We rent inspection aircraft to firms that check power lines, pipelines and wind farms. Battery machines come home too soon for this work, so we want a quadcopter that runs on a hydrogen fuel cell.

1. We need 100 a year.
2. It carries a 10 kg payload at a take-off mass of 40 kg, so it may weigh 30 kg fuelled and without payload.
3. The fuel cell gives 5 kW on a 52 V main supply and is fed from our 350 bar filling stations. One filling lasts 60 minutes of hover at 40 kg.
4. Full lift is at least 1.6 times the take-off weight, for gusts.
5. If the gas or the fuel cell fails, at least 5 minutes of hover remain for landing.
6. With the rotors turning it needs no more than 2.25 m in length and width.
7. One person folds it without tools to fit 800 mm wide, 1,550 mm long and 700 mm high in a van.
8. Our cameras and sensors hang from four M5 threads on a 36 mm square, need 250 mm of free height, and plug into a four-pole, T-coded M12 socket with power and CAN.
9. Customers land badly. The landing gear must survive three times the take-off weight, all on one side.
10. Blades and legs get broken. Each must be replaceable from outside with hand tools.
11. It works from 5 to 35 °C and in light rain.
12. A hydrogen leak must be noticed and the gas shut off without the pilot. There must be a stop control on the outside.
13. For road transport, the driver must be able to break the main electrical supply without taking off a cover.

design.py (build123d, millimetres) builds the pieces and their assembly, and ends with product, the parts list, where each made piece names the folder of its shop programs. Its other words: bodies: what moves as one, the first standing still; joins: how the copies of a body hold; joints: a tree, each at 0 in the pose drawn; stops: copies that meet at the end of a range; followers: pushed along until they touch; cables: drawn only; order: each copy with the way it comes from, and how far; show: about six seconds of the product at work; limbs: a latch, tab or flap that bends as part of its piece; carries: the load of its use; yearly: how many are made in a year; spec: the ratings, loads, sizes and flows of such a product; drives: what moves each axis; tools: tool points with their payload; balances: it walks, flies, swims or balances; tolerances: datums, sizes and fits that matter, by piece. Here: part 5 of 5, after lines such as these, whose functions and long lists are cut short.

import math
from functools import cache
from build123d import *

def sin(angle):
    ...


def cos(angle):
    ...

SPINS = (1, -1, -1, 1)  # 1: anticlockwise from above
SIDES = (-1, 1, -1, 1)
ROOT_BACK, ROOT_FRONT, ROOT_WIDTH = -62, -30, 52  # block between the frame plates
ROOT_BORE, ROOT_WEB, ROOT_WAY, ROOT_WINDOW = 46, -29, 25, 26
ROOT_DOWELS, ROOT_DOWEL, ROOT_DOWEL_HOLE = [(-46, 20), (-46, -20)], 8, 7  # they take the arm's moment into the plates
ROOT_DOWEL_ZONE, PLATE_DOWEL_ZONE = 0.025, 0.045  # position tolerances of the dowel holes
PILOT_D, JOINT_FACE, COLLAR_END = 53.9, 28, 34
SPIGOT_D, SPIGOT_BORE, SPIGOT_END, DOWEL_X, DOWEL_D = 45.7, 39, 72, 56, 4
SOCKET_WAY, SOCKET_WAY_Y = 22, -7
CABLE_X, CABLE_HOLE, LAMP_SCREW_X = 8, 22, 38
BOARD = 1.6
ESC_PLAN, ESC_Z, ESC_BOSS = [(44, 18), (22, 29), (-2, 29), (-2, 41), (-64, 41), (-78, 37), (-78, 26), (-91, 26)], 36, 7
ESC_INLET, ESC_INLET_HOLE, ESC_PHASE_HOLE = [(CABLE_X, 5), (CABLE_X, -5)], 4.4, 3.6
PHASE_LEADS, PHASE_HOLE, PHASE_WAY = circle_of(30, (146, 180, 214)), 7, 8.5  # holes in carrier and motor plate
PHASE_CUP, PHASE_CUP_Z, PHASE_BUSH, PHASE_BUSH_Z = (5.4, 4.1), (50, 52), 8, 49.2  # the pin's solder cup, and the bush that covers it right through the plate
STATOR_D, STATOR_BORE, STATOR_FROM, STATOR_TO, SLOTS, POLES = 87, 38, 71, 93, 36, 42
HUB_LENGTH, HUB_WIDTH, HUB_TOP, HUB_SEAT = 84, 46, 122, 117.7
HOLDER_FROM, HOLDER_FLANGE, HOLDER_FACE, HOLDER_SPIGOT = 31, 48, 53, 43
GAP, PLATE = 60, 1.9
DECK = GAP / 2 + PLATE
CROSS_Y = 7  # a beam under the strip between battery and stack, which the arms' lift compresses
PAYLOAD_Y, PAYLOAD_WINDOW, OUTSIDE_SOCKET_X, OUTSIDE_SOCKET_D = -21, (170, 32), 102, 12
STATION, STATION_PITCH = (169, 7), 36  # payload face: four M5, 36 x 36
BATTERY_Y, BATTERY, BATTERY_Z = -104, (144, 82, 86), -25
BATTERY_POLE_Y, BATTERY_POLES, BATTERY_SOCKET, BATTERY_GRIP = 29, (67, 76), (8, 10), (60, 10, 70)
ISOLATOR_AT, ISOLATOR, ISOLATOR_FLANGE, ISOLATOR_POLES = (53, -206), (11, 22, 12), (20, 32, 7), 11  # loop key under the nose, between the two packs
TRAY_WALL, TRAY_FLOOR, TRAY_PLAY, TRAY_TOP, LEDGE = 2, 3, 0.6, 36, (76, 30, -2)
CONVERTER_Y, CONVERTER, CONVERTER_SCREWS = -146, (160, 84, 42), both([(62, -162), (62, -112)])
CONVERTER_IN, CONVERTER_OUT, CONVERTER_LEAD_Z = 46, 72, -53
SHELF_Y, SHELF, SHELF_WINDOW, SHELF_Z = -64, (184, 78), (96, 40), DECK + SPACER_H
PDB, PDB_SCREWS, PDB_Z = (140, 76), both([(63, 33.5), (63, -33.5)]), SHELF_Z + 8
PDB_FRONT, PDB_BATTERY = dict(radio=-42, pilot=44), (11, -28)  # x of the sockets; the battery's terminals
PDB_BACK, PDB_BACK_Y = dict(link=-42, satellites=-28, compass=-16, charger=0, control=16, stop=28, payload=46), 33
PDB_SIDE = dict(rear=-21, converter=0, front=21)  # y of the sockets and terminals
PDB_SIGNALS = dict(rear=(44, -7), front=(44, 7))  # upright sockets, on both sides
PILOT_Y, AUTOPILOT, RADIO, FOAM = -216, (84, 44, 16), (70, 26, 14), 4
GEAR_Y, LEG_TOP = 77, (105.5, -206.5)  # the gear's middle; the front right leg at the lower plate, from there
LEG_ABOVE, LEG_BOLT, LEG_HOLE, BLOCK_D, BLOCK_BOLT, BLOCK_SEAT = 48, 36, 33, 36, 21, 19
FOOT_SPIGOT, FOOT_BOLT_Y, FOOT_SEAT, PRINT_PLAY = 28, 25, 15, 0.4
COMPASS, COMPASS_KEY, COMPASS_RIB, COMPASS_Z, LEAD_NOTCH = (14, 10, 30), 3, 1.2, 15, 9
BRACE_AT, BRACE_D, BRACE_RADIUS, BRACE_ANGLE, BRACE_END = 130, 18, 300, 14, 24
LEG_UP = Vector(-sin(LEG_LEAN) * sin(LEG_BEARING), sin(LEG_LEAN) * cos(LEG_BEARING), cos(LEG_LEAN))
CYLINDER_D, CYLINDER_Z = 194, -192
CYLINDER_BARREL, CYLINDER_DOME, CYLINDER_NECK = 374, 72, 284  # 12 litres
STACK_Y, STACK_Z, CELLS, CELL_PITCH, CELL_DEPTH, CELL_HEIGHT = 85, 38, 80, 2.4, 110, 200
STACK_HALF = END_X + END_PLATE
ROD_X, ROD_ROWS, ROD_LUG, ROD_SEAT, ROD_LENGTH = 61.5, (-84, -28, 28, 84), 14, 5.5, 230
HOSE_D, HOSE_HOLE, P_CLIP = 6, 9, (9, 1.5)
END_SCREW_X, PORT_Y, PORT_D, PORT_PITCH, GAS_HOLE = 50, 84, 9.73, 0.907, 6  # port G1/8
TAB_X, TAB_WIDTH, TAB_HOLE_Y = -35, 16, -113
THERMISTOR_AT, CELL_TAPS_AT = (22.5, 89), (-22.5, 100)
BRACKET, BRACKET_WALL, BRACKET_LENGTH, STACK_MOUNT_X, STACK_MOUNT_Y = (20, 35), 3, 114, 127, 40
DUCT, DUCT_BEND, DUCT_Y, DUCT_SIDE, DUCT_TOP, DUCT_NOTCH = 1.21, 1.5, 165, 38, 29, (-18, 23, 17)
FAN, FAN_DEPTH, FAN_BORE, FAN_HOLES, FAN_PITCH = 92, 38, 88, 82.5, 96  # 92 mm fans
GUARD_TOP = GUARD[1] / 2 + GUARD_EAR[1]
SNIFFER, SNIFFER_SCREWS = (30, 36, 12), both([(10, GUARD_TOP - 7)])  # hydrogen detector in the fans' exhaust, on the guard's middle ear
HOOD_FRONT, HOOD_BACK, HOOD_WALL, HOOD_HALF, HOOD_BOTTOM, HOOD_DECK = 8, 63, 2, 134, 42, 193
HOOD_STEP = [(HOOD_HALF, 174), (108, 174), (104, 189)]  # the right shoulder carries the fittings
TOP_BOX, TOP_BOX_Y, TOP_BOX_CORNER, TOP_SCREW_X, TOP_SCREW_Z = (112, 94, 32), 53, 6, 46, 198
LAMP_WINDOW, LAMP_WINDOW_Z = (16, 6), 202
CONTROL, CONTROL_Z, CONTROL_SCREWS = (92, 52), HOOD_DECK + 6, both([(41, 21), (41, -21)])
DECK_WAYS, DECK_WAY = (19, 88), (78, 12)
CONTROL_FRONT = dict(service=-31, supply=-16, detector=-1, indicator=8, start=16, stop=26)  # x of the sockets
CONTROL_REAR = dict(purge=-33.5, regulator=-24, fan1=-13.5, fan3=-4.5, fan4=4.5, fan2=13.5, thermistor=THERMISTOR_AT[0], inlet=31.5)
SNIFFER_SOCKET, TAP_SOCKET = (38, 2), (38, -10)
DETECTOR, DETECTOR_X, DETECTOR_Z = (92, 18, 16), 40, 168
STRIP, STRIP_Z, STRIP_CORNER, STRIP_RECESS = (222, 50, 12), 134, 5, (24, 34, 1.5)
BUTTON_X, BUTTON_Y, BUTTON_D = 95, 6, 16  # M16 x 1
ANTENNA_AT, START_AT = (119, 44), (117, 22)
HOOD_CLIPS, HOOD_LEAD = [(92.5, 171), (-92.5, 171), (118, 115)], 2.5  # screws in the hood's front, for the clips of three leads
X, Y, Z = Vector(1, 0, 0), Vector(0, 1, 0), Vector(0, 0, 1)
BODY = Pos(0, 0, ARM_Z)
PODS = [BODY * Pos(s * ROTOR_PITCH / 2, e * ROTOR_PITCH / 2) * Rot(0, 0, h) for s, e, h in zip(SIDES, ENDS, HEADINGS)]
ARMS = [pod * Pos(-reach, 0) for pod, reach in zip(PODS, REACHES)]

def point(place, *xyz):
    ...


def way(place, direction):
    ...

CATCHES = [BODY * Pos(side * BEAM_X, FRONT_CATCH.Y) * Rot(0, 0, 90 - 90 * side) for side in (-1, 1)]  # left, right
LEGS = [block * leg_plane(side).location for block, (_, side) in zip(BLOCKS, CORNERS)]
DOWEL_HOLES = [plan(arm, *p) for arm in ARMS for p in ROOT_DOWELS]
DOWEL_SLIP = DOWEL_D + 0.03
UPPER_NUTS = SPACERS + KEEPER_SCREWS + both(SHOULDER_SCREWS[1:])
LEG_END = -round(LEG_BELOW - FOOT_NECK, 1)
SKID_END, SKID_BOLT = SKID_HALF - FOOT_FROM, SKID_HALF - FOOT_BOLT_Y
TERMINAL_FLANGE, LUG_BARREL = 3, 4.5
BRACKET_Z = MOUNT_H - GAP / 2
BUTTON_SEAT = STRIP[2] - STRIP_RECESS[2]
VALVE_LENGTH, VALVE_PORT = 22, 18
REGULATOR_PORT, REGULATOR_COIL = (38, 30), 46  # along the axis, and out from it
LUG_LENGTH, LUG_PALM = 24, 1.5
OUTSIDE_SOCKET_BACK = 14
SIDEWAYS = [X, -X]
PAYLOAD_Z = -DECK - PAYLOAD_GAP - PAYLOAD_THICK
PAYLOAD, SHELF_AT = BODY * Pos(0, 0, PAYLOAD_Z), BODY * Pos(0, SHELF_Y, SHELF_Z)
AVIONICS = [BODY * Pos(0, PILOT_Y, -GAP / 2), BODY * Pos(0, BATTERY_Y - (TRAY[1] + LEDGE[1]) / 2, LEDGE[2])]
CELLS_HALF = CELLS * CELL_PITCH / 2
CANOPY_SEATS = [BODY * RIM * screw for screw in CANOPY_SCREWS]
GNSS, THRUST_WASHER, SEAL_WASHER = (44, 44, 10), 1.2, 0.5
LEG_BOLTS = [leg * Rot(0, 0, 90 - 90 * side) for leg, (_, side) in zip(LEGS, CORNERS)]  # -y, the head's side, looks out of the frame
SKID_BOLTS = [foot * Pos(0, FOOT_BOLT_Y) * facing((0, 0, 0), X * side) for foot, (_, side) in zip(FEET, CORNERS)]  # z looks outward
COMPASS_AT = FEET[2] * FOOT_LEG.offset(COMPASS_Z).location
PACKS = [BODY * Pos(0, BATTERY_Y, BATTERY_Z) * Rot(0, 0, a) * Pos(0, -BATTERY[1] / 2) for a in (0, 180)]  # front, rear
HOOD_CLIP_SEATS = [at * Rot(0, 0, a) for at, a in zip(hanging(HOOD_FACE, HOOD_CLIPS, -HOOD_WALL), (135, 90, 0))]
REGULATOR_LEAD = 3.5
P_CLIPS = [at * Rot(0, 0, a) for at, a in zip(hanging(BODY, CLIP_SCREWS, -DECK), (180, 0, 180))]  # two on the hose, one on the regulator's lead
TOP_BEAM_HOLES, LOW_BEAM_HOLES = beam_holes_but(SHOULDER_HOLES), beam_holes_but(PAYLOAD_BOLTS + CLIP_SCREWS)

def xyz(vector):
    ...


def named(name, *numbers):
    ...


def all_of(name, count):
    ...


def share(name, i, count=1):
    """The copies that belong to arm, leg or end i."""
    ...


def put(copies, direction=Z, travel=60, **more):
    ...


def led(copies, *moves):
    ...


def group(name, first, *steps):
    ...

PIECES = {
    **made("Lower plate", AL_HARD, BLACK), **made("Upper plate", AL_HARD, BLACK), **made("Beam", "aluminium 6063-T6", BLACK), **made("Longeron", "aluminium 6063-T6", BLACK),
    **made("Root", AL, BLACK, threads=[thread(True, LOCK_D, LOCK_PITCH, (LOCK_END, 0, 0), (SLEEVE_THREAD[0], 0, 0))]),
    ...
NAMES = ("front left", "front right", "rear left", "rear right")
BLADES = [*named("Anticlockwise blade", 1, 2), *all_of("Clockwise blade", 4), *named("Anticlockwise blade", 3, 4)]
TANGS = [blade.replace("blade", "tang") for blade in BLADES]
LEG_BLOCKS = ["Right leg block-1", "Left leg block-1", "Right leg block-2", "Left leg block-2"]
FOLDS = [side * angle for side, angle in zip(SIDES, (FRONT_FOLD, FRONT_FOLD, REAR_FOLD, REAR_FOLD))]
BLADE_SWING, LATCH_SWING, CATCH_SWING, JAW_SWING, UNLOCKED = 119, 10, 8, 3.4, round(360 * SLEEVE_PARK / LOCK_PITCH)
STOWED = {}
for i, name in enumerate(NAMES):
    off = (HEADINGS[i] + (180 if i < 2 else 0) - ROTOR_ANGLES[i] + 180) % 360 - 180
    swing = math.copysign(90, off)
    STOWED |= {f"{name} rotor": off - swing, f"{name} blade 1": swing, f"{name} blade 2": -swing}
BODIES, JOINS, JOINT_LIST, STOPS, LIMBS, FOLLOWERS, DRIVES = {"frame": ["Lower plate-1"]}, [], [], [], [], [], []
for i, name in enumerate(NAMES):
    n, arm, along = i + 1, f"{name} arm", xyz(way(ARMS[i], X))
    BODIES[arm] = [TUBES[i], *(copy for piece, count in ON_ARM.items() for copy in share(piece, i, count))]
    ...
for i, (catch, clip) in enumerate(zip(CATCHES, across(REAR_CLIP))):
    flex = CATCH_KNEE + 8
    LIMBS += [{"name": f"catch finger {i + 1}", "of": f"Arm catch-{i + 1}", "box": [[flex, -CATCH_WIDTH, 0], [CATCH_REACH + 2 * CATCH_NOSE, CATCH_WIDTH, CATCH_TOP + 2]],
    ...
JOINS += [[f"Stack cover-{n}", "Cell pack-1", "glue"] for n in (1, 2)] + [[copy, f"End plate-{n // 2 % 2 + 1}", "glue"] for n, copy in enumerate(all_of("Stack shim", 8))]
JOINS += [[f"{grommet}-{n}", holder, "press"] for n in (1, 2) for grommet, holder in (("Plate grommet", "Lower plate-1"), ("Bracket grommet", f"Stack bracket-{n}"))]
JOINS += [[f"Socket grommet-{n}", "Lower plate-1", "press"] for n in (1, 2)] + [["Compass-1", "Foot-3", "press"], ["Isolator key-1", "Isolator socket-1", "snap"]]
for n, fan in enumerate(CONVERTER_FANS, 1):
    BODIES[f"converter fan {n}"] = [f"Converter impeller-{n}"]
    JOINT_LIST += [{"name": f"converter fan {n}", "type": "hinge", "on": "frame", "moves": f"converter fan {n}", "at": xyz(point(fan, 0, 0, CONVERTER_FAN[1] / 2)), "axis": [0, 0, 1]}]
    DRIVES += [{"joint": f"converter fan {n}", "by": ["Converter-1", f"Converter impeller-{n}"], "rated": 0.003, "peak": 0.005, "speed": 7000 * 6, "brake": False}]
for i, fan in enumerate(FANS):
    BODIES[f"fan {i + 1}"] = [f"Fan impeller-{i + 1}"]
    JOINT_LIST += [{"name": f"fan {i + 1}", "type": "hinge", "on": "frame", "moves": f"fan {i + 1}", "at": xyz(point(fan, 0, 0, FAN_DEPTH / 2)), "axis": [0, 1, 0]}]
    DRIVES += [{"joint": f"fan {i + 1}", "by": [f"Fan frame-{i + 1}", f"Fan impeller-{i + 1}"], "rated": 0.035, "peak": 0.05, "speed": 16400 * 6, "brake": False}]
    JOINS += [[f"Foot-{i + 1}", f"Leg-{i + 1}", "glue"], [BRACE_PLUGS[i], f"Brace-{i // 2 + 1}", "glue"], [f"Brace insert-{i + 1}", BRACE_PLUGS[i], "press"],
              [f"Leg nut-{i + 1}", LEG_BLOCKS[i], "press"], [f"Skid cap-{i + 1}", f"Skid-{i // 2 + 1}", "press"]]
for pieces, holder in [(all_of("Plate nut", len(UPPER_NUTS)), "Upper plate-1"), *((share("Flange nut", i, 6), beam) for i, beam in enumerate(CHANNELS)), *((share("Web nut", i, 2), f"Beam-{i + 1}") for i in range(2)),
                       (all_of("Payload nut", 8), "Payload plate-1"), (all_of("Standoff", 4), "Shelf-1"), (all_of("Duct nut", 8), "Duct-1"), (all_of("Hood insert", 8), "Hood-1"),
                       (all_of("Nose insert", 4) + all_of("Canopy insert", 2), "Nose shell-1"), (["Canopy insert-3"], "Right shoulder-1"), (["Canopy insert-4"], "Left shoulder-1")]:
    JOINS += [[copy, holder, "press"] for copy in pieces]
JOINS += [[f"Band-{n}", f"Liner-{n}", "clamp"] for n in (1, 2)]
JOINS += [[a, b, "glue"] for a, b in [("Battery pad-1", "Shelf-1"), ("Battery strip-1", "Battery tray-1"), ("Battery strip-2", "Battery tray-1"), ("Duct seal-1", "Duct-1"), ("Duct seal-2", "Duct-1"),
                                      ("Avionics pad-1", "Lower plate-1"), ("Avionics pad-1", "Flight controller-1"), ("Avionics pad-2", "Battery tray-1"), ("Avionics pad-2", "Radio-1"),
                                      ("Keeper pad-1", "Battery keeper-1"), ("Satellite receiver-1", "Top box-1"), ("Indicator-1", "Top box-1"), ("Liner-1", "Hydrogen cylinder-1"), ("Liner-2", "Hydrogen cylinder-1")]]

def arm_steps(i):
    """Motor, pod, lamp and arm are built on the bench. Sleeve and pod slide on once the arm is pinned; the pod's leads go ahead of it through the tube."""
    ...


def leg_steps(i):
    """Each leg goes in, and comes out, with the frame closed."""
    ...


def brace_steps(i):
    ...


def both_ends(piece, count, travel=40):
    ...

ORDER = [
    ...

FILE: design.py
    *(step for i in range(2) for step in (group(f"saddle {i + 1}", share("Saddle", i), put(share("Barrel nut", i, 4), Y)), put([f"@saddle {i + 1}"], -Z, 20))),
    put(all_of("Saddle screw", 4), Z, 90), put(all_of("Rubber mount", 4), Z, 90), put(all_of("Short mount screw", 4), -Z),
    *(group(f"bracket {i + 1}", share("Stack bracket", i), put(share("Bracket grommet", i))) for i in range(2)),
    group("duct", ["Duct-1"], put(all_of("Duct nut", 8), -Y), put(all_of("Duct seal", 2), -Y), *(put([f"Fan frame-{n}", f"Fan impeller-{n}"], Y) for n in range(1, 5)), put(["Fan guard-1"], Y), put(all_of("Fan screw", 8), Y)),
    group("stack", ["Cell pack-1"], put(["Stack cover-1"]), put(["Stack cover-2"], -Z), *both_ends("Collector", 1), *both_ends("Insulator", 1), *both_ends("Port O-ring", 1),
          *both_ends("End plate", 1), put(["Air filter-1"], -Y), put(all_of("Tie rod", 8), X, ROD_LENGTH + 20),
          *both_ends("Disc spring", 8), *both_ends("Rod nut", 8), put(["@bracket 1"], X), put(["@bracket 2"], -X), *both_ends("Bracket screw", 2),
          put(named("Stack shim", 1, 2, 5, 6), X), put(named("Stack shim", 3, 4, 7, 8), -X), put(["@duct"], Y), *both_ends("Duct screw", 2),
          put(all_of("Cable lug", 2), -Z), *both_ends("Lug screw", 1), *(put(share("Lug nut", i), -direction, 20) for i, direction in enumerate(SIDEWAYS))),
    put(["@stack"], Z, 200), put(all_of("Long mount screw", 4), Z, 200),
    put(["Right terminal cover-1", "Left terminal cover-1"], -Z), *both_ends("Terminal screw", 1),

    *(step for i, bolt in enumerate(LEG_BOLTS) for step in (group(f"leg block {i + 1}", [LEG_BLOCKS[i]], put(share("Leg nut", i), way(bolt, Y))), put([f"@leg block {i + 1}"]))), put(all_of("Arm clip", 2)),
    group("upper plate", ["Upper plate-1"], put(all_of("Plate nut", len(UPPER_NUTS)), -Z)), put(["@upper plate"], Z, 150),
    put(all_of("Upper beam screw", len(TOP_BEAM_HOLES))), put(all_of("Upper root screw", 16)), put(all_of("Frame bolt", 12), Z, 90), put(all_of("Frame nut", 12), -Z, 20),
    put(["Inlet valve-1"], X), put(["Purge valve-1"], -X), put(["Exhaust detector-1"], Y), put(all_of("Exhaust detector screw", 2), -Y),
    put(all_of("Hose clip", 2) + ["Lead clip-1"], -Z), put(all_of("Clip screw", 3), -Z),
    group("payload plate", ["Payload plate-1"], put(all_of("Payload nut", 8)), put(["Payload socket-1", "Charging socket-1"], -Z), put(all_of("Socket nut", 2))),
    put(all_of("Payload spacer", 4), -Z), put(["@payload plate"], -Z), put(all_of("Payload bolt", 4), -Z),
    *(step for i, catch in enumerate(CATCHES) for step in (put(share("Arm catch", i), way(catch, X)), put(share("Catch screw", i, 2), way(catch, X), 100))),
    *(step for i in range(4) for step in leg_steps(i)), *brace_steps(0), *brace_steps(1), put(["Compass-1"], way(COMPASS_AT, -Z), 70), put(all_of("Skid", 2), -Y, 2 * SKID_END + 20),
    *(step for i, bolt in enumerate(SKID_BOLTS) for step in (put(share("Skid bolt", i), way(bolt, Z)), put(share("Skid nut", i), way(bolt, -Z), 20))),
    put(named("Skid cap", 1, 3), -Y), put(named("Skid cap", 2, 4), Y),
    *(step for i in (2, 3, 0, 1) for step in arm_steps(i)),
    *(step for i in range(4) for step in (group(f"latch {i + 1}", share("Latch", i), put(share("Latch limiter", i, 2), -Z)), put([f"@latch {i + 1}"], -Z),
                                           led(share("Latch screw", i, 2), -Z * 30, way(ARMS[i], X) * 200))),
    led(["Avionics pad-1"], Z * 2, -Y * 80), led(["Flight controller-1"], Z * 2, -Y * 80), led(["Avionics pad-2"], Z * 2, -Y * 80), led(["Radio-1"], Z * 2, -Y * 80),
    put(all_of("Spacer", 6)), group("shelf", ["Shelf-1"], put(all_of("Standoff", 4), -Z), put(["Battery pad-1"], -Z)), put(["@shelf"]), put(all_of("Shelf screw", 4)),
    put(["Power board-1"]), put(share("Board screw", 0, 4)),
    led(["Battery-2"], -Y * BATTERY[1], Z * 120), put(["Battery-1"], Z, 120), group("keeper", ["Battery keeper-1"], put(["Keeper pad-1"], -Z)), put(["@keeper"]), put(all_of("Keeper screw", 2)),
    group("hood", ["Hood-1"], put(share("Hood insert", 0, 4)), put(named("Hood insert", 5, 6), -Y), put(named("Hood insert", 7, 8), Y), put(["Switch strip-1"], -Y), put(all_of("Strip screw", 4), Y, 80),
          put(["Stop button-1", "Service socket-1"], -Y), led(["Hydrogen detector-1"], Y * 2, -Z * 160), put(all_of("Detector screw", 2), -Y),
          put(all_of("Hood clip screw", 3), -Y), led(all_of("Hood clip", 3), Y * 12, -Z * 160), led(all_of("Hood clip nut", 3), Y * 12, -Z * 160),
          put(["Antenna-1", "Start button-1"]), led(all_of("Panel nut", 2), -Z * 14, -X * 30, -Z * 150), put(["Stack controller-1"]), put(share("Board screw", 1, 4))),
    put(["@hood"], Z, 130), *both_ends("Hood screw", 2),
    group("top box", ["Top box-1"], put(["Satellite receiver-1"], -Z), put(["Indicator-1"], -Y)), put(["@top box"]), put(named("Top box screw", 1, 2), -Y), put(named("Top box screw", 3, 4), Y),
    group("cylinder", ["Hydrogen cylinder-1"], put(["Liner-1"], -Y, 150), put(["Liner-2"], Y, 200), put(["Regulator-1"], Y)), led(["@cylinder"], -Z * 75, Y * 700),
    put(all_of("Band spacer", 4), -Z), put(all_of("Band", 2), -Z, 120), put(all_of("Band screw", 4), -Z),
    group("nose", ["Nose shell-1"], put(all_of("Nose insert", 4), -Z), *(put(share("Canopy insert", i), way(CANOPY_SEATS[i], Z)) for i in range(2))), put(["@nose"], -Y, 150), put(all_of("Nose screw", 4), -Z),
    *(step for i, hand in ((2, "Right"), (3, "Left")) for step in (
        group(f"{hand.lower()} shoulder", [f"{hand} shoulder-1"], put(share("Canopy insert", i), way(CANOPY_SEATS[i], Z), 20)), put([f"@{hand.lower()} shoulder"], Z, 200))),
    put(all_of("Shoulder screw", 4)), put(["Canopy-1"], Z, 200), *(put(share(piece, i), way(CANOPY_SEATS[i], Z), 20) for i in range(4) for piece in ("Canopy washer", "Canopy screw")),
    put(all_of("Hub", 4)), put(all_of("Hub screw", 16)), put(all_of("Pivot bush", 8)), put(all_of("Blade wave washer", 8)), put(all_of("Lower blade washer", 8)),
    *(step for n, (blade, tang) in enumerate(zip(BLADES, TANGS), 1) for step in (group(f"blade {n}", [tang], put([blade]), put([f"Blade bush-{n}"])), put([f"@blade {n}"]))),
    put(all_of("Upper blade washer", 8)), put(all_of("Hub cap", 4)), put(all_of("Pivot washer", 8)), put(all_of("Pivot bolt", 8)), put(["Isolator key-1"], -Z, 30),
]


def run(body, place, *rows):
    """Stations of a cable, each (x, y, z, direction) as seen from place."""
    return [[body, xyz(point(place, *row[:3])), xyz(way(place, Vector(row[3]).normalized()))] for row in rows]


def in_frame(side, *rows):
    return run("frame", BODY, *((side * x, y, z, (side * u, v, w)) for x, y, z, (u, v, w) in rows))


def cable(d, finish, *runs):
    return {"d": d, "finish": finish, "through": [station for stations in runs for station in stations]}


RED, DARK, GREY = "#b02018 plastic", "black rubber", "dark grey plastic"
PDB_TOP, CONTROL_TOP = PDB_Z + BOARD, CONTROL_Z + BOARD + 2
PDB_FRONT_Y = SHELF_Y - PDB_BACK_Y


def down_the_side(i, k):
    """From the power board to root i. k: 1 and -1 the power wires, 0 the signal lead."""
    end = "front" if i < 2 else "rear"
    y = SHELF_Y + PDB_SIDE[end] + 3.6 * k
    rows = [(PDB[0] / 2, y, PDB_TOP + 4, X)] if k else [(PDB_SIGNALS[end][0], SHELF_Y + PDB_SIGNALS[end][1], PDB_TOP + 4, Z), (62, y, PDB_TOP + 16, X), (88, y + 2, PDB_TOP + 11, (1, 0.2, -0.4))]
    if i < 2:
        return rows + [((106 + 3 * k, -33 + 3 * k, 52, -Z) if k else (113, -42, 55, -Z)), (112 + 3 * k + 4 * (not k), -35 + 3 * k - 5 * (not k), 22, (0.35, -0.42, -0.84))]
    x = 115 - 6 * k
    return rows + [(x, 2 * k - 72, 52, (0, 0.3, -1)), (x, -67, 18, (0, 0.05, -1)), (x, -38, -19, Y), (140, 22, 7 * k, (0.15, 1, 0.1)), (141, 80, 7 * k, Y), (136, 122, 6 * k, Y)]


def coiled(side, start):
    """Two loose turns in the tube, which give the 45 mm that the fold takes."""
    radius, step = 16, 32
    return [(110 + step * n, side * radius * cos(a), radius * sin(a), (step / math.radians(90), -side * radius * sin(a), radius * cos(a))) for n, a in enumerate(range(start, start + 721, 90))]


CABLES = []
for i, name in enumerate(NAMES):
    arm, side = f"{name} arm", SIDES[i]
    for k, d, finish in ((1, 5.5, RED), (-1, 5.5, DARK), (0, 3, GREY)):
        y, z = (0, 4 * k) if k else (-6, 0)
        inlet = (*ESC_INLET[k < 0], ESC_Z, Z) if k else (CABLE_X - 7.5, 0, ESC_Z, Z)
        CABLES.append(cable(d, finish, in_frame(side, *down_the_side(i, k)),
                            run("frame", ARMS[i], (ROOT_BACK, side * y, z, X), (ROOT_WEB, side * (2 if k else -4), 3 * k, X)),
                            run(arm, ARMS[i], (JOINT_FACE + 3, side * (y + SOCKET_WAY_Y), z, X), *coiled(side, 180 - 120 * k)),
                            run(arm, PODS[i], (inlet[0] - 26, inlet[1], -4 if k else 4, X), (inlet[0], inlet[1], 22, Z), inlet)))
    CABLES += [cable(4, finish, run(arm, PODS[i], (x, y, PHASE_CUP_Z[1], Z), (x, y, STATOR_FROM, Z))) for (x, y), finish in zip(PHASE_LEADS, (RED, DARK, GREY))]
    CABLES += [cable(1.2, finish, run(arm, PODS[i], (CABLE_X + 7.5, y, ESC_Z, -Z), (CABLE_X + 7.5, y, 16, -Z), (32, y, 0, X), (HOLDER_FACE, y, 0, X))) for y, finish in ((0.65, RED), (-0.65, DARK))]
ISOLATOR_TOP, NOSE_WAY = ISOLATOR[2] - GAP / 2, 44
for side, finish, pack in ((1, RED, PACKS[0]), (-1, DARK, PACKS[1])):
    gland = CONVERTER_Y + CONVERTER[1] / 2 + 6
    link, main = (run("frame", pack, (BATTERY[0] / 2 - BATTERY_SOCKET[1], BATTERY_POLE_Y, z, X), (BATTERY[0] / 2 + 2, BATTERY_POLE_Y, z, X)) for z in BATTERY_POLES)
    rise = [(95, -95, 85, (-0.7, 1, 1)), (74, -88, 99, (-1, -0.1, 0.1))] if side > 0 else [(99, -94, 68, (0.4, 0.1, 1)), (82, -92, 105, (-1, 0.1, 0.3))]
    nose = [(57, -199, 44, (-1, -1, -0.5)), (NOSE_WAY + 3, -208, 11, (0.1, 0.5, -0.9))] if side > 0 else [(58, -200, 52, (-1, -0.5, 0)), (-18, -222, 52, -X), (1 - NOSE_WAY, -220, 28, -Z)]
    CABLES += [
        cable(7, finish, main, in_frame(side, *rise, (PDB_BATTERY[0], SHELF_Y + PDB_BATTERY[1], PDB_TOP + 10, -X))),
        cable(7, DARK, link, in_frame(side, (100, -133 - 11 * side, 43, -Y), (80, -179, 48, (-0.6, -1, 0.1)), *nose), in_frame(1, (ISOLATOR_AT[0], ISOLATOR_AT[1] + side * ISOLATOR_POLES / 2, ISOLATOR_TOP, -Z))),
        cable(7, finish, in_frame(side, *((CELLS_HALF - LUG_BARREL, STACK_Y + TAB_X - LUG_LENGTH - k, STACK_Z + TAB_HOLE_Y, -Y) for k in (0, 10)),
                                  (CONVERTER_IN, -72, CONVERTER_LEAD_Z - 4, -Y), (CONVERTER_IN, gland, CONVERTER_LEAD_Z, -Y))),
        cable(7, finish, in_frame(side, (CONVERTER_OUT, gland, CONVERTER_LEAD_Z, Y), (75, -80, CONVERTER_LEAD_Z, (0.25, 1, 0.1)), (83, -58, -31, (0.15, 0, 1)), (100, -58, 31, Z), (100, -60, 56, (0, -0.1, 1)),
                                  (PDB[0] / 2 - 2, SHELF_Y + PDB_SIDE["converter"], PDB_TOP + 8, -X)))]


def to_front(socket):
    x = CONTROL_FRONT[socket]
    return in_frame(1, (x, DECK_WAYS[0] - 2, HOOD_DECK - 1, Z), (x, TOP_BOX_Y - CONTROL[1] / 2, CONTROL_TOP, Y))


def from_rear(socket):
    x = CONTROL_REAR[socket]
    return in_frame(1, (x, TOP_BOX_Y + CONTROL[1] / 2, CONTROL_TOP, Y), (x, DECK_WAYS[1] + 1, HOOD_DECK - 1, -Z))


def beside_battery(z):
    """Outside the way by which the packs lift out."""
    return [(50, -197, 39, (1, 0.2, 0.1)), (76.5, -174, z, (0.05, 1, 0)), (77, -140, z + 10, (0, 1, 0.7))]


def through_clip(clip, d, direction):
    return [["frame", xyz(point(clip, P_CLIP[0], 0, d / 2 + P_CLIP[1]) + direction * k * P_CLIP[0] / 2), xyz(direction)] for k in (-1, 1)]


LEG_HEAD = (-point(LEGS[2], 0, 0, GAP / LEG_UP.Z).X, point(LEGS[2], 0, 0, GAP / LEG_UP.Z).Y - BLOCK_D / 2)
TO_OUTSIDE_SOCKET = [(OUTSIDE_SOCKET_X, PAYLOAD_Y, z, -Z) for z in (-12, PAYLOAD_Z + OUTSIDE_SOCKET_BACK)]
RADIO_Y, RADIO_TOP = AVIONICS[1].position.Y, LEDGE[2] + FOAM + RADIO[2]


def from_back(socket):
    return in_frame(1, (PDB_BACK[socket], SHELF_Y + PDB_BACK_Y, PDB_TOP + 4, Z))


def to_board_front(socket):
    x = abs(PDB_FRONT[socket])
    return [(62, PDB_FRONT_Y - 7, PDB_TOP + 17, (-1, 0.4, 0.1)), (x, PDB_FRONT_Y, PDB_TOP + 4, -Z)]


def up_the_hood(dx=0.0, dy=0.0):
    return [(x + dx, y + dy * (y > 0), z, to) for x, y, z, to in ((117, -27, 54, (0.3, 0.3, -1)), (122, 1, 35.5, Y), (122, 22, 57, Z), (122, 20, 100, Z))]


def between_fans(socket, y):
    """Along the stack's top and down the gap between the fans, 100 from the blade tips."""
    return from_rear(socket) + in_frame(1, (CONTROL_REAR[socket] / 3, 135, 146 + (y - DUCT_Y) / 5, Y), (0, y, 130, -Z))


BUTTON_BACK = HOOD_FRONT - BUTTON_SEAT + 18
VALVE_X, VALVE_Y, OUTLET_Y = STACK_HALF + VALVE_LENGTH / 2, STACK_Y + VALVE_PORT, GEAR_Y + CYLINDER_NECK
CABLES += [
    cable(4, GREY, in_frame(1, (20, PILOT_Y - 12, FOAM + AUTOPILOT[2] - GAP / 2, Z), (23, PILOT_Y - 8, 20, (0.2, 0.3, 1)), *beside_battery(38.5), *to_board_front("pilot"))),
    cable(3, GREY, in_frame(-1, (22, RADIO_Y - 7, RADIO_TOP, Z), (29, RADIO_Y - 5, 34, (0.8, 0.4, 1)), *beside_battery(38.5), *to_board_front("radio"))),
    cable(2, DARK, in_frame(1, (8, RADIO_Y - 7, RADIO_TOP, Z), (20, -207, 56, (1, 0.3, 0.5)), (50, -192, 62, (1, 0.2, 0)), (75, -176, 62, (0.1, 1, 0)), (80, -125, 80, (0, 1, 0.4)), (80, -96, 91, Y), (80, -62, 100, (0, 1, 0.1)), (92, -32, 100, (0.7, 0.5, -0.4)),
                            *up_the_hood(), (122, 25, 120, (0.3, 0.4, 1)), (*ANTENNA_AT, HOOD_STEP[0][1] - 8, Z))),
    cable(5, GREY, from_back("link"), in_frame(-1, (64, -30, 96, (1, 0.1, 0)), (100, -26, 80, (1, 0.1, -0.6)), *up_the_hood(), (108, 14, 139, (-0.5, 0.1, 1)), (54, 19, 175, (-1, 0, 0.7)), (23, 17, 189, (-0.8, 0.4, 1))),
          to_front("supply")[1:]),
    cable(HOOD_LEAD, GREY, from_back("satellites"), in_frame(-1, (55, -30, 102, (1, 0.1, 0)), (100, -25, 86, (1, 0.1, -0.6)), *up_the_hood(5, -3), (118, 14, 146, (-0.6, 0, 1))), through_clip(HOOD_CLIP_SEATS[1], HOOD_LEAD, X),
          in_frame(-1, (56, 14, 181, (-1, 0, 0.2)), (35, DECK_WAYS[0] - 1, HOOD_DECK - 1, Z), (34, 38, HOOD_DECK + 24, (-0.3, 1, 0)), (GNSS[0] / 2, TOP_BOX_Y, HOOD_DECK + 24, -X))),
    cable(HOOD_LEAD, GREY, from_back("stop"), in_frame(1, (55, -30, 100, (1, 0.1, 0)), (100, -25, 85, (1, 0.1, -0.6)), *up_the_hood(4, -2)[:-1]), through_clip(HOOD_CLIP_SEATS[2], HOOD_LEAD, Z),
          in_frame(1, (112, 24, 138, (-1, 0.3, 0.2)), (BUTTON_X + 3, BUTTON_BACK, STRIP_Z + BUTTON_Y, -Y))),
    cable(2.5, GREY, from_back("compass"), in_frame(-1, (45, -40, 101, (1, -0.1, 0)), (96, -46, 92, (1, -0.1, -0.5)), (124, -44, 50, -Z), (128, -20, 20, (0.3, 1, -0.1)), (140, 22, 18, Y), (140, 85, 18, Y), (124, 150, 22, (-0.2, 1, 0)),
                                                    (112, 178, 24, (-0.3, 1, 0)), (*LEG_HEAD, GAP / 2 - LEAD_NOTCH / 2, Y)),
          run("frame", LEGS[2], (7, 0, LEG_BOLT + 4, -Z), (7, 0, 0, -Z), (0, 8, -BRACE_AT, -Z), (0, 0, LEG_END + FOOT_SPIGOT, -Z)), run("frame", COMPASS_AT, (0, 0, COMPASS[2], -Z))),
    cable(4, GREY, from_back("payload"), in_frame(1, (64, -28, 96, (1, 0.2, 0)), (97, -22, 64, -Z), (100, -27, 28, (0.1, 0, -1)), *TO_OUTSIDE_SOCKET)),
    cable(5, GREY, from_back("charger"), in_frame(-1, (20, -38, 104, (1, -0.3, 0)), (68, -50, 104, (1, -0.1, -0.1)), (99, -50, 74, -Z), (100, -40, 28, (0, 0.4, -1)), *TO_OUTSIDE_SOCKET)),
    cable(3, GREY, from_back("control"), in_frame(1, (45, -42, 99, (1, -0.2, 0)), (96, -52, 92, (1, -0.2, -0.5)), (124, -50, 40, -Z), (95, -56, -22, (-0.2, -0.2, -1)), (82, -66, -60, (-0.5, -1, -0.3)), (59, -84, -57, (-0.2, -1, 0.1)),
                            (59, CONVERTER_Y + CONVERTER[1] / 2, CONVERTER_LEAD_Z, -Y))),
    *(cable(2.5, GREY, in_frame(k, (BUTTON_X, BUTTON_BACK, STRIP_Z + BUTTON_Y, Y), (83, 29, 153, (-1, 0, 0.9)), (50, 24, 178, (-1, -0.3, 0.7))), to_front(socket)) for k, socket in ((1, "stop"), (-1, "service"))),
    cable(HOOD_LEAD, GREY, in_frame(1, (*START_AT, HOOD_STEP[0][1] - 14, -Z), (107, 18, 150, (-1, -0.3, 0))), through_clip(HOOD_CLIP_SEATS[0], HOOD_LEAD, (Z - X).normalized()), in_frame(1, (52, 15, 181, (-1, 0, 0.2))), to_front("start")),
    cable(3, GREY, in_frame(1, (TAP_SOCKET[0], TOP_BOX_Y + TAP_SOCKET[1], CONTROL_TOP + 4, Z), (31, 56, CONTROL_TOP + 16, (-0.2, 1, 0)), (12, 82, CONTROL_TOP + 14, (-1, 0.5, 0)), (-19, DECK_WAYS[1] + 3, HOOD_DECK - 1, -Z), (-19, 91, 165, -Z),
                            (*CELL_TAPS_AT, STACK_Z + CELL_HEIGHT / 2, -Z))),
    cable(2.5, GREY, in_frame(1, (CONTROL_FRONT["detector"], DECK_WAYS[0] - 2, DETECTOR_Z + DETECTOR[2] / 2, Z)), to_front("detector")),
    cable(2, GREY, in_frame(1, (CONTROL_FRONT["indicator"], TOP_BOX_Y - TOP_BOX[1] / 2 + 8, LAMP_WINDOW_Z, Y)), to_front("indicator")[1:]),
    cable(2.5, GREY, in_frame(1, (SNIFFER_SOCKET[0], TOP_BOX_Y + SNIFFER_SOCKET[1], CONTROL_TOP + 2, Z), (36, 70, CONTROL_TOP + 10, Y), (36, DECK_WAYS[1] + 1, HOOD_DECK - 1, -Z), (14, 140, 160, (-0.3, 1, 0)),
                              (0, DUCT_Y + FAN_DEPTH - 4, STACK_Z + GUARD_TOP + 10, Y), (0, DUCT_Y + FAN_DEPTH + DUCT + SNIFFER[2] / 2, STACK_Z + GUARD_TOP, -Z))),
    cable(2, GREY, from_rear("thermistor"), in_frame(1, (*THERMISTOR_AT, STACK_Z + CELL_HEIGHT / 2, -Z))),
    cable(2.5, GREY, from_rear("inlet"), in_frame(1, (60, 88, 156, X), (105, STACK_Y, 154, X), (VALVE_X, STACK_Y, STACK_Z + PORT_Y + 10.5, -Z))),
    cable(2.5, GREY, from_rear("purge"), in_frame(-1, (60, 88, 156, X), (105, STACK_Y, 150, X), (VALVE_X, STACK_Y, 125, -Z), *((STACK_MOUNT_X, STACK_Y, z, -Z) for z in (BRACKET_Z + 10, STACK_Z - PORT_Y + 10)))),
    cable(REGULATOR_LEAD, GREY, between_fans("regulator", DUCT_Y + 26), in_frame(-1, (0, DUCT_Y + 26, -58, -Z), (6, 206, -74, (0.3, 1, 0)), (20, 234, -64, (0.1, 1, 0))), through_clip(P_CLIPS[2], REGULATOR_LEAD, Y),
          in_frame(-1, (30, 350, -72, (0.5, 0.7, -0.7)), (76, OUTLET_Y + 18, -172, -Z), (62, OUTLET_Y + 18, CYLINDER_Z, -X))),
    cable(2, GREY, in_frame(-1, (62, OUTLET_Y + 22, CYLINDER_Z, X), (68, OUTLET_Y + 31, CYLINDER_Z, Y), (REGULATOR_COIL, OUTLET_Y + REGULATOR_PORT[0], CYLINDER_Z, -X))),
    *(cable(2.5, GREY, from_rear(f"fan{n}"), in_frame(k, (6, 135, 144, Y), (12, DUCT_Y + 12, STACK_Z + (FAN_PITCH + FAN) / 2, -Z))) for n, k in ((3, -1), (4, 1))),
    *(cable(2.5, GREY, between_fans(f"fan{n}", DUCT_Y + y), in_frame(k, (0.7, DUCT_Y + y, STACK_Z - FAN_PITCH / 2, -Z))) for n, k, y in ((1, -1, 12), (2, 1, 18))),
    # hydrogen: from the regulator along the frame's underside and up the stack's side to the inlet valve; and the purge valve's vent
    cable(HOSE_D, DARK, in_frame(1, (0, OUTLET_Y + REGULATOR_PORT[0], CYLINDER_Z + REGULATOR_PORT[1], Z), (35, 368, -80, (0.55, -0.7, 0.6))), through_clip(P_CLIPS[1], HOSE_D, -Y),
          in_frame(1, (88, 236, -60, (0.5, -1, 0))), through_clip(P_CLIPS[0], HOSE_D, -Y),
          in_frame(1, (126, 112, -55, -Y), *((STACK_MOUNT_X, STACK_Y, z, Z) for z in (-DECK - 2, BRACKET_Z + 10)), (VALVE_X, STACK_Y, STACK_Z + PORT_Y - VALVE_PORT, Z))),
    cable(6, DARK, in_frame(-1, (VALVE_X, VALVE_Y, STACK_Z - PORT_Y, Y), (VALVE_X, VALVE_Y + 24, STACK_Z - PORT_Y - 26, -Z))),
]

RUN = {**{f"{name} rotor": 1800 * spin for name, spin in zip(NAMES, SPINS)}, **{f"fan {n}": -2520 for n in range(1, 5)}, **{f"converter fan {n}": -2520 for n in (1, 2)}}
SHOW = [
    {"light": True, "seconds": 0.2},
    {"move": RUN, "seconds": 2.5, "steady": True},
    {"move": {joint: value + RUN.get(joint, 0) for joint, value in STOWED.items()} | {f"{name} latch": LATCH_SWING for name in NAMES}, "seconds": 1},
    {"move": {f"{name} lock": UNLOCKED for name in NAMES}, "seconds": 0.8},
    {"move": {f"{name} latch": 0 for name in NAMES} | {f"{name} fold": angle for name, angle in zip(NAMES[2:], FOLDS[2:])}, "seconds": 0.7},
    {"move": {f"{name} fold": angle for name, angle in zip(NAMES[:2], FOLDS)}, "seconds": 1.3},
]

# Both dowels of a root go into a plate at once, so the dowel holes of each face are bored and reamed in one set-up on the mill.
TOLERANCES = {
    "Root": {"general": "ISO 2768-mK", "datums": [[ROOT_BACK + 1, 0, GAP / 2], [*ROOT_DOWELS[0], (GAP - ROOT_DOWEL_HOLE) / 2]],
             "features": [{"at": [x, y, k * (GAP - ROOT_DOWEL_HOLE) / 2], "d": DOWEL_D, "position": ROOT_DOWEL_ZONE} for x, y in ROOT_DOWELS for k in (1, -1)]},
    **{name: {"general": "ISO 2768-mK", "datums": [[0, CROSS_Y, seat], *([*at, PLATE / 2] for at in (DOWEL_HOLES[0], DOWEL_HOLES[-1]))],
              "features": [{"at": [*at, PLATE / 2], "d": DOWEL_SLIP, "position": PLATE_DOWEL_ZONE} for at in DOWEL_HOLES]} for name, seat in (("Lower plate", PLATE), ("Upper plate", 0))},
}

product = {
    "name": "Hydrogen fuel cell quadcopter",
    "yearly": 100,
    "pieces": PIECES,
    "bodies": BODIES,
    "joins": JOINS,
    "joints": JOINT_LIST,
    "stops": STOPS,
    "limbs": LIMBS,
    "followers": FOLLOWERS,
    "tolerances": TOLERANCES,
    "drives": DRIVES,
    "tools": [{"on": "Payload plate-1", "at": xyz(point(PAYLOAD, *STATION)), "payload_kg": 10}],
    "balances": True,
    # Rails. Stack: 52 to 80 V, 96 A, from the collectors to the converter (two 16 mm2 leads).
    #   Bus: 52 V, 216 A at full throttle: 96 A from the converter and 120 A from the battery, each by two 16 mm2 leads on booted M6 terminals of 250 A. Alone, the battery gives the 84 A of hover.
    #   Battery: two packs in series, each with its own fuse, cut-out and two plugs. The loop key under the nose joins them; pulled, it parts the battery, and no cover need come off.
    #   Avionics: three converters on the power board, each on its own fuse: 5 V for the flight controller, 12 V for the radio and the stop button, 5 V for satellite receiver and compass, 0.5 A each.
    #   Payload socket: the bus over a 3 A fuse, and the auxiliary CAN bus. Charging socket: the bus over a 20 A fuse and an XT30 plug.
    # Rotor motors: each on its speed controller (six MOSFETs, 1150 uF, three shunts that limit it to 56 A, a thermistor), which makes its own 12 V and 3.3 V from the bus.
    #   Two 10 AWG wires and a signal lead (two stop lines, pulse width, CAN) are fast on it, and plug into the power board: XT60 behind an 80 A fuse, 21 A in hover and 54 A at most.
    #   Three bullet plugs join the stator's leads to it. Its 12 V feed the lamp over a 0.25 A fuse and 22 ohms. There are no brakes or encoders.
    # Flight controller, radio, satellite receiver and compass: one lead each from the power board, with the flight CAN bus, a star at 500 kbit/s. The antenna hangs on the radio's coaxial lead.
    # Stack controller: one lead from the power board (bus over a 10 A fuse, 6.5 A used; auxiliary CAN; the contactor's line). It makes 12 V, 1 A, of which 0.8 A are used, and 5 V. Each fan
    #   and each solenoid (cylinder shut-off, inlet, purge) has a fuse and is switched by a MOSFET. It reads the cells' four voltage taps, thermistor, pressure sensor, both hydrogen detectors
    #   and the start button, and has the stack's current from the converter by CAN. It closes the converter's contactor only once the stack is purged and its voltage stands, and opens
    #   it before the gas is shut or when a group of cells sags. It lights the indicator; the service socket shares its CAN bus and carries no supply. Nothing that the rotors need passes through it.
    # Converter: its two fans run on its own supply, and one lead from the power board brings the contactor's line and the auxiliary CAN bus.
    # Stop button: its break contact takes 12 V from the shut-off and inlet valves and the converter's contactor. Its two changeover contacts, on a lead of their own to the power board,
    #   hold one stop line at ground and the other at 10.5 V. Pressed, they swap the two, and only that shuts down the gate supply of all four speed controllers. One false signal or a
    #   broken lead stops nothing in flight; the flight controller sees a fault on either line, warns, and doesn't arm.
    "cables": CABLES,
    # A pod's leads are fitted to its controller on the bench. They go through the arm plugs first, drop into the tube's slot as the pod slides on, and are plugged in before the covers.
    "order": ORDER,
    "show": SHOW,
    "carries": [{"on": ["Payload plate-1"], "newtons": 100}],
    "spec": {"grams": 30000, "volts": 52, "watts": 5000, "loads": [{"on": "Hub-2", "newtons": 200, "way": [0, 0, 1], "at": xyz(point(PODS[1], 0, 0, HUB_TOP))},
                                                                   {"on": "Payload plate-1", "newtons": 100, "way": [0, 0, -1], "at": xyz(point(PAYLOAD, *STATION))}]},
}
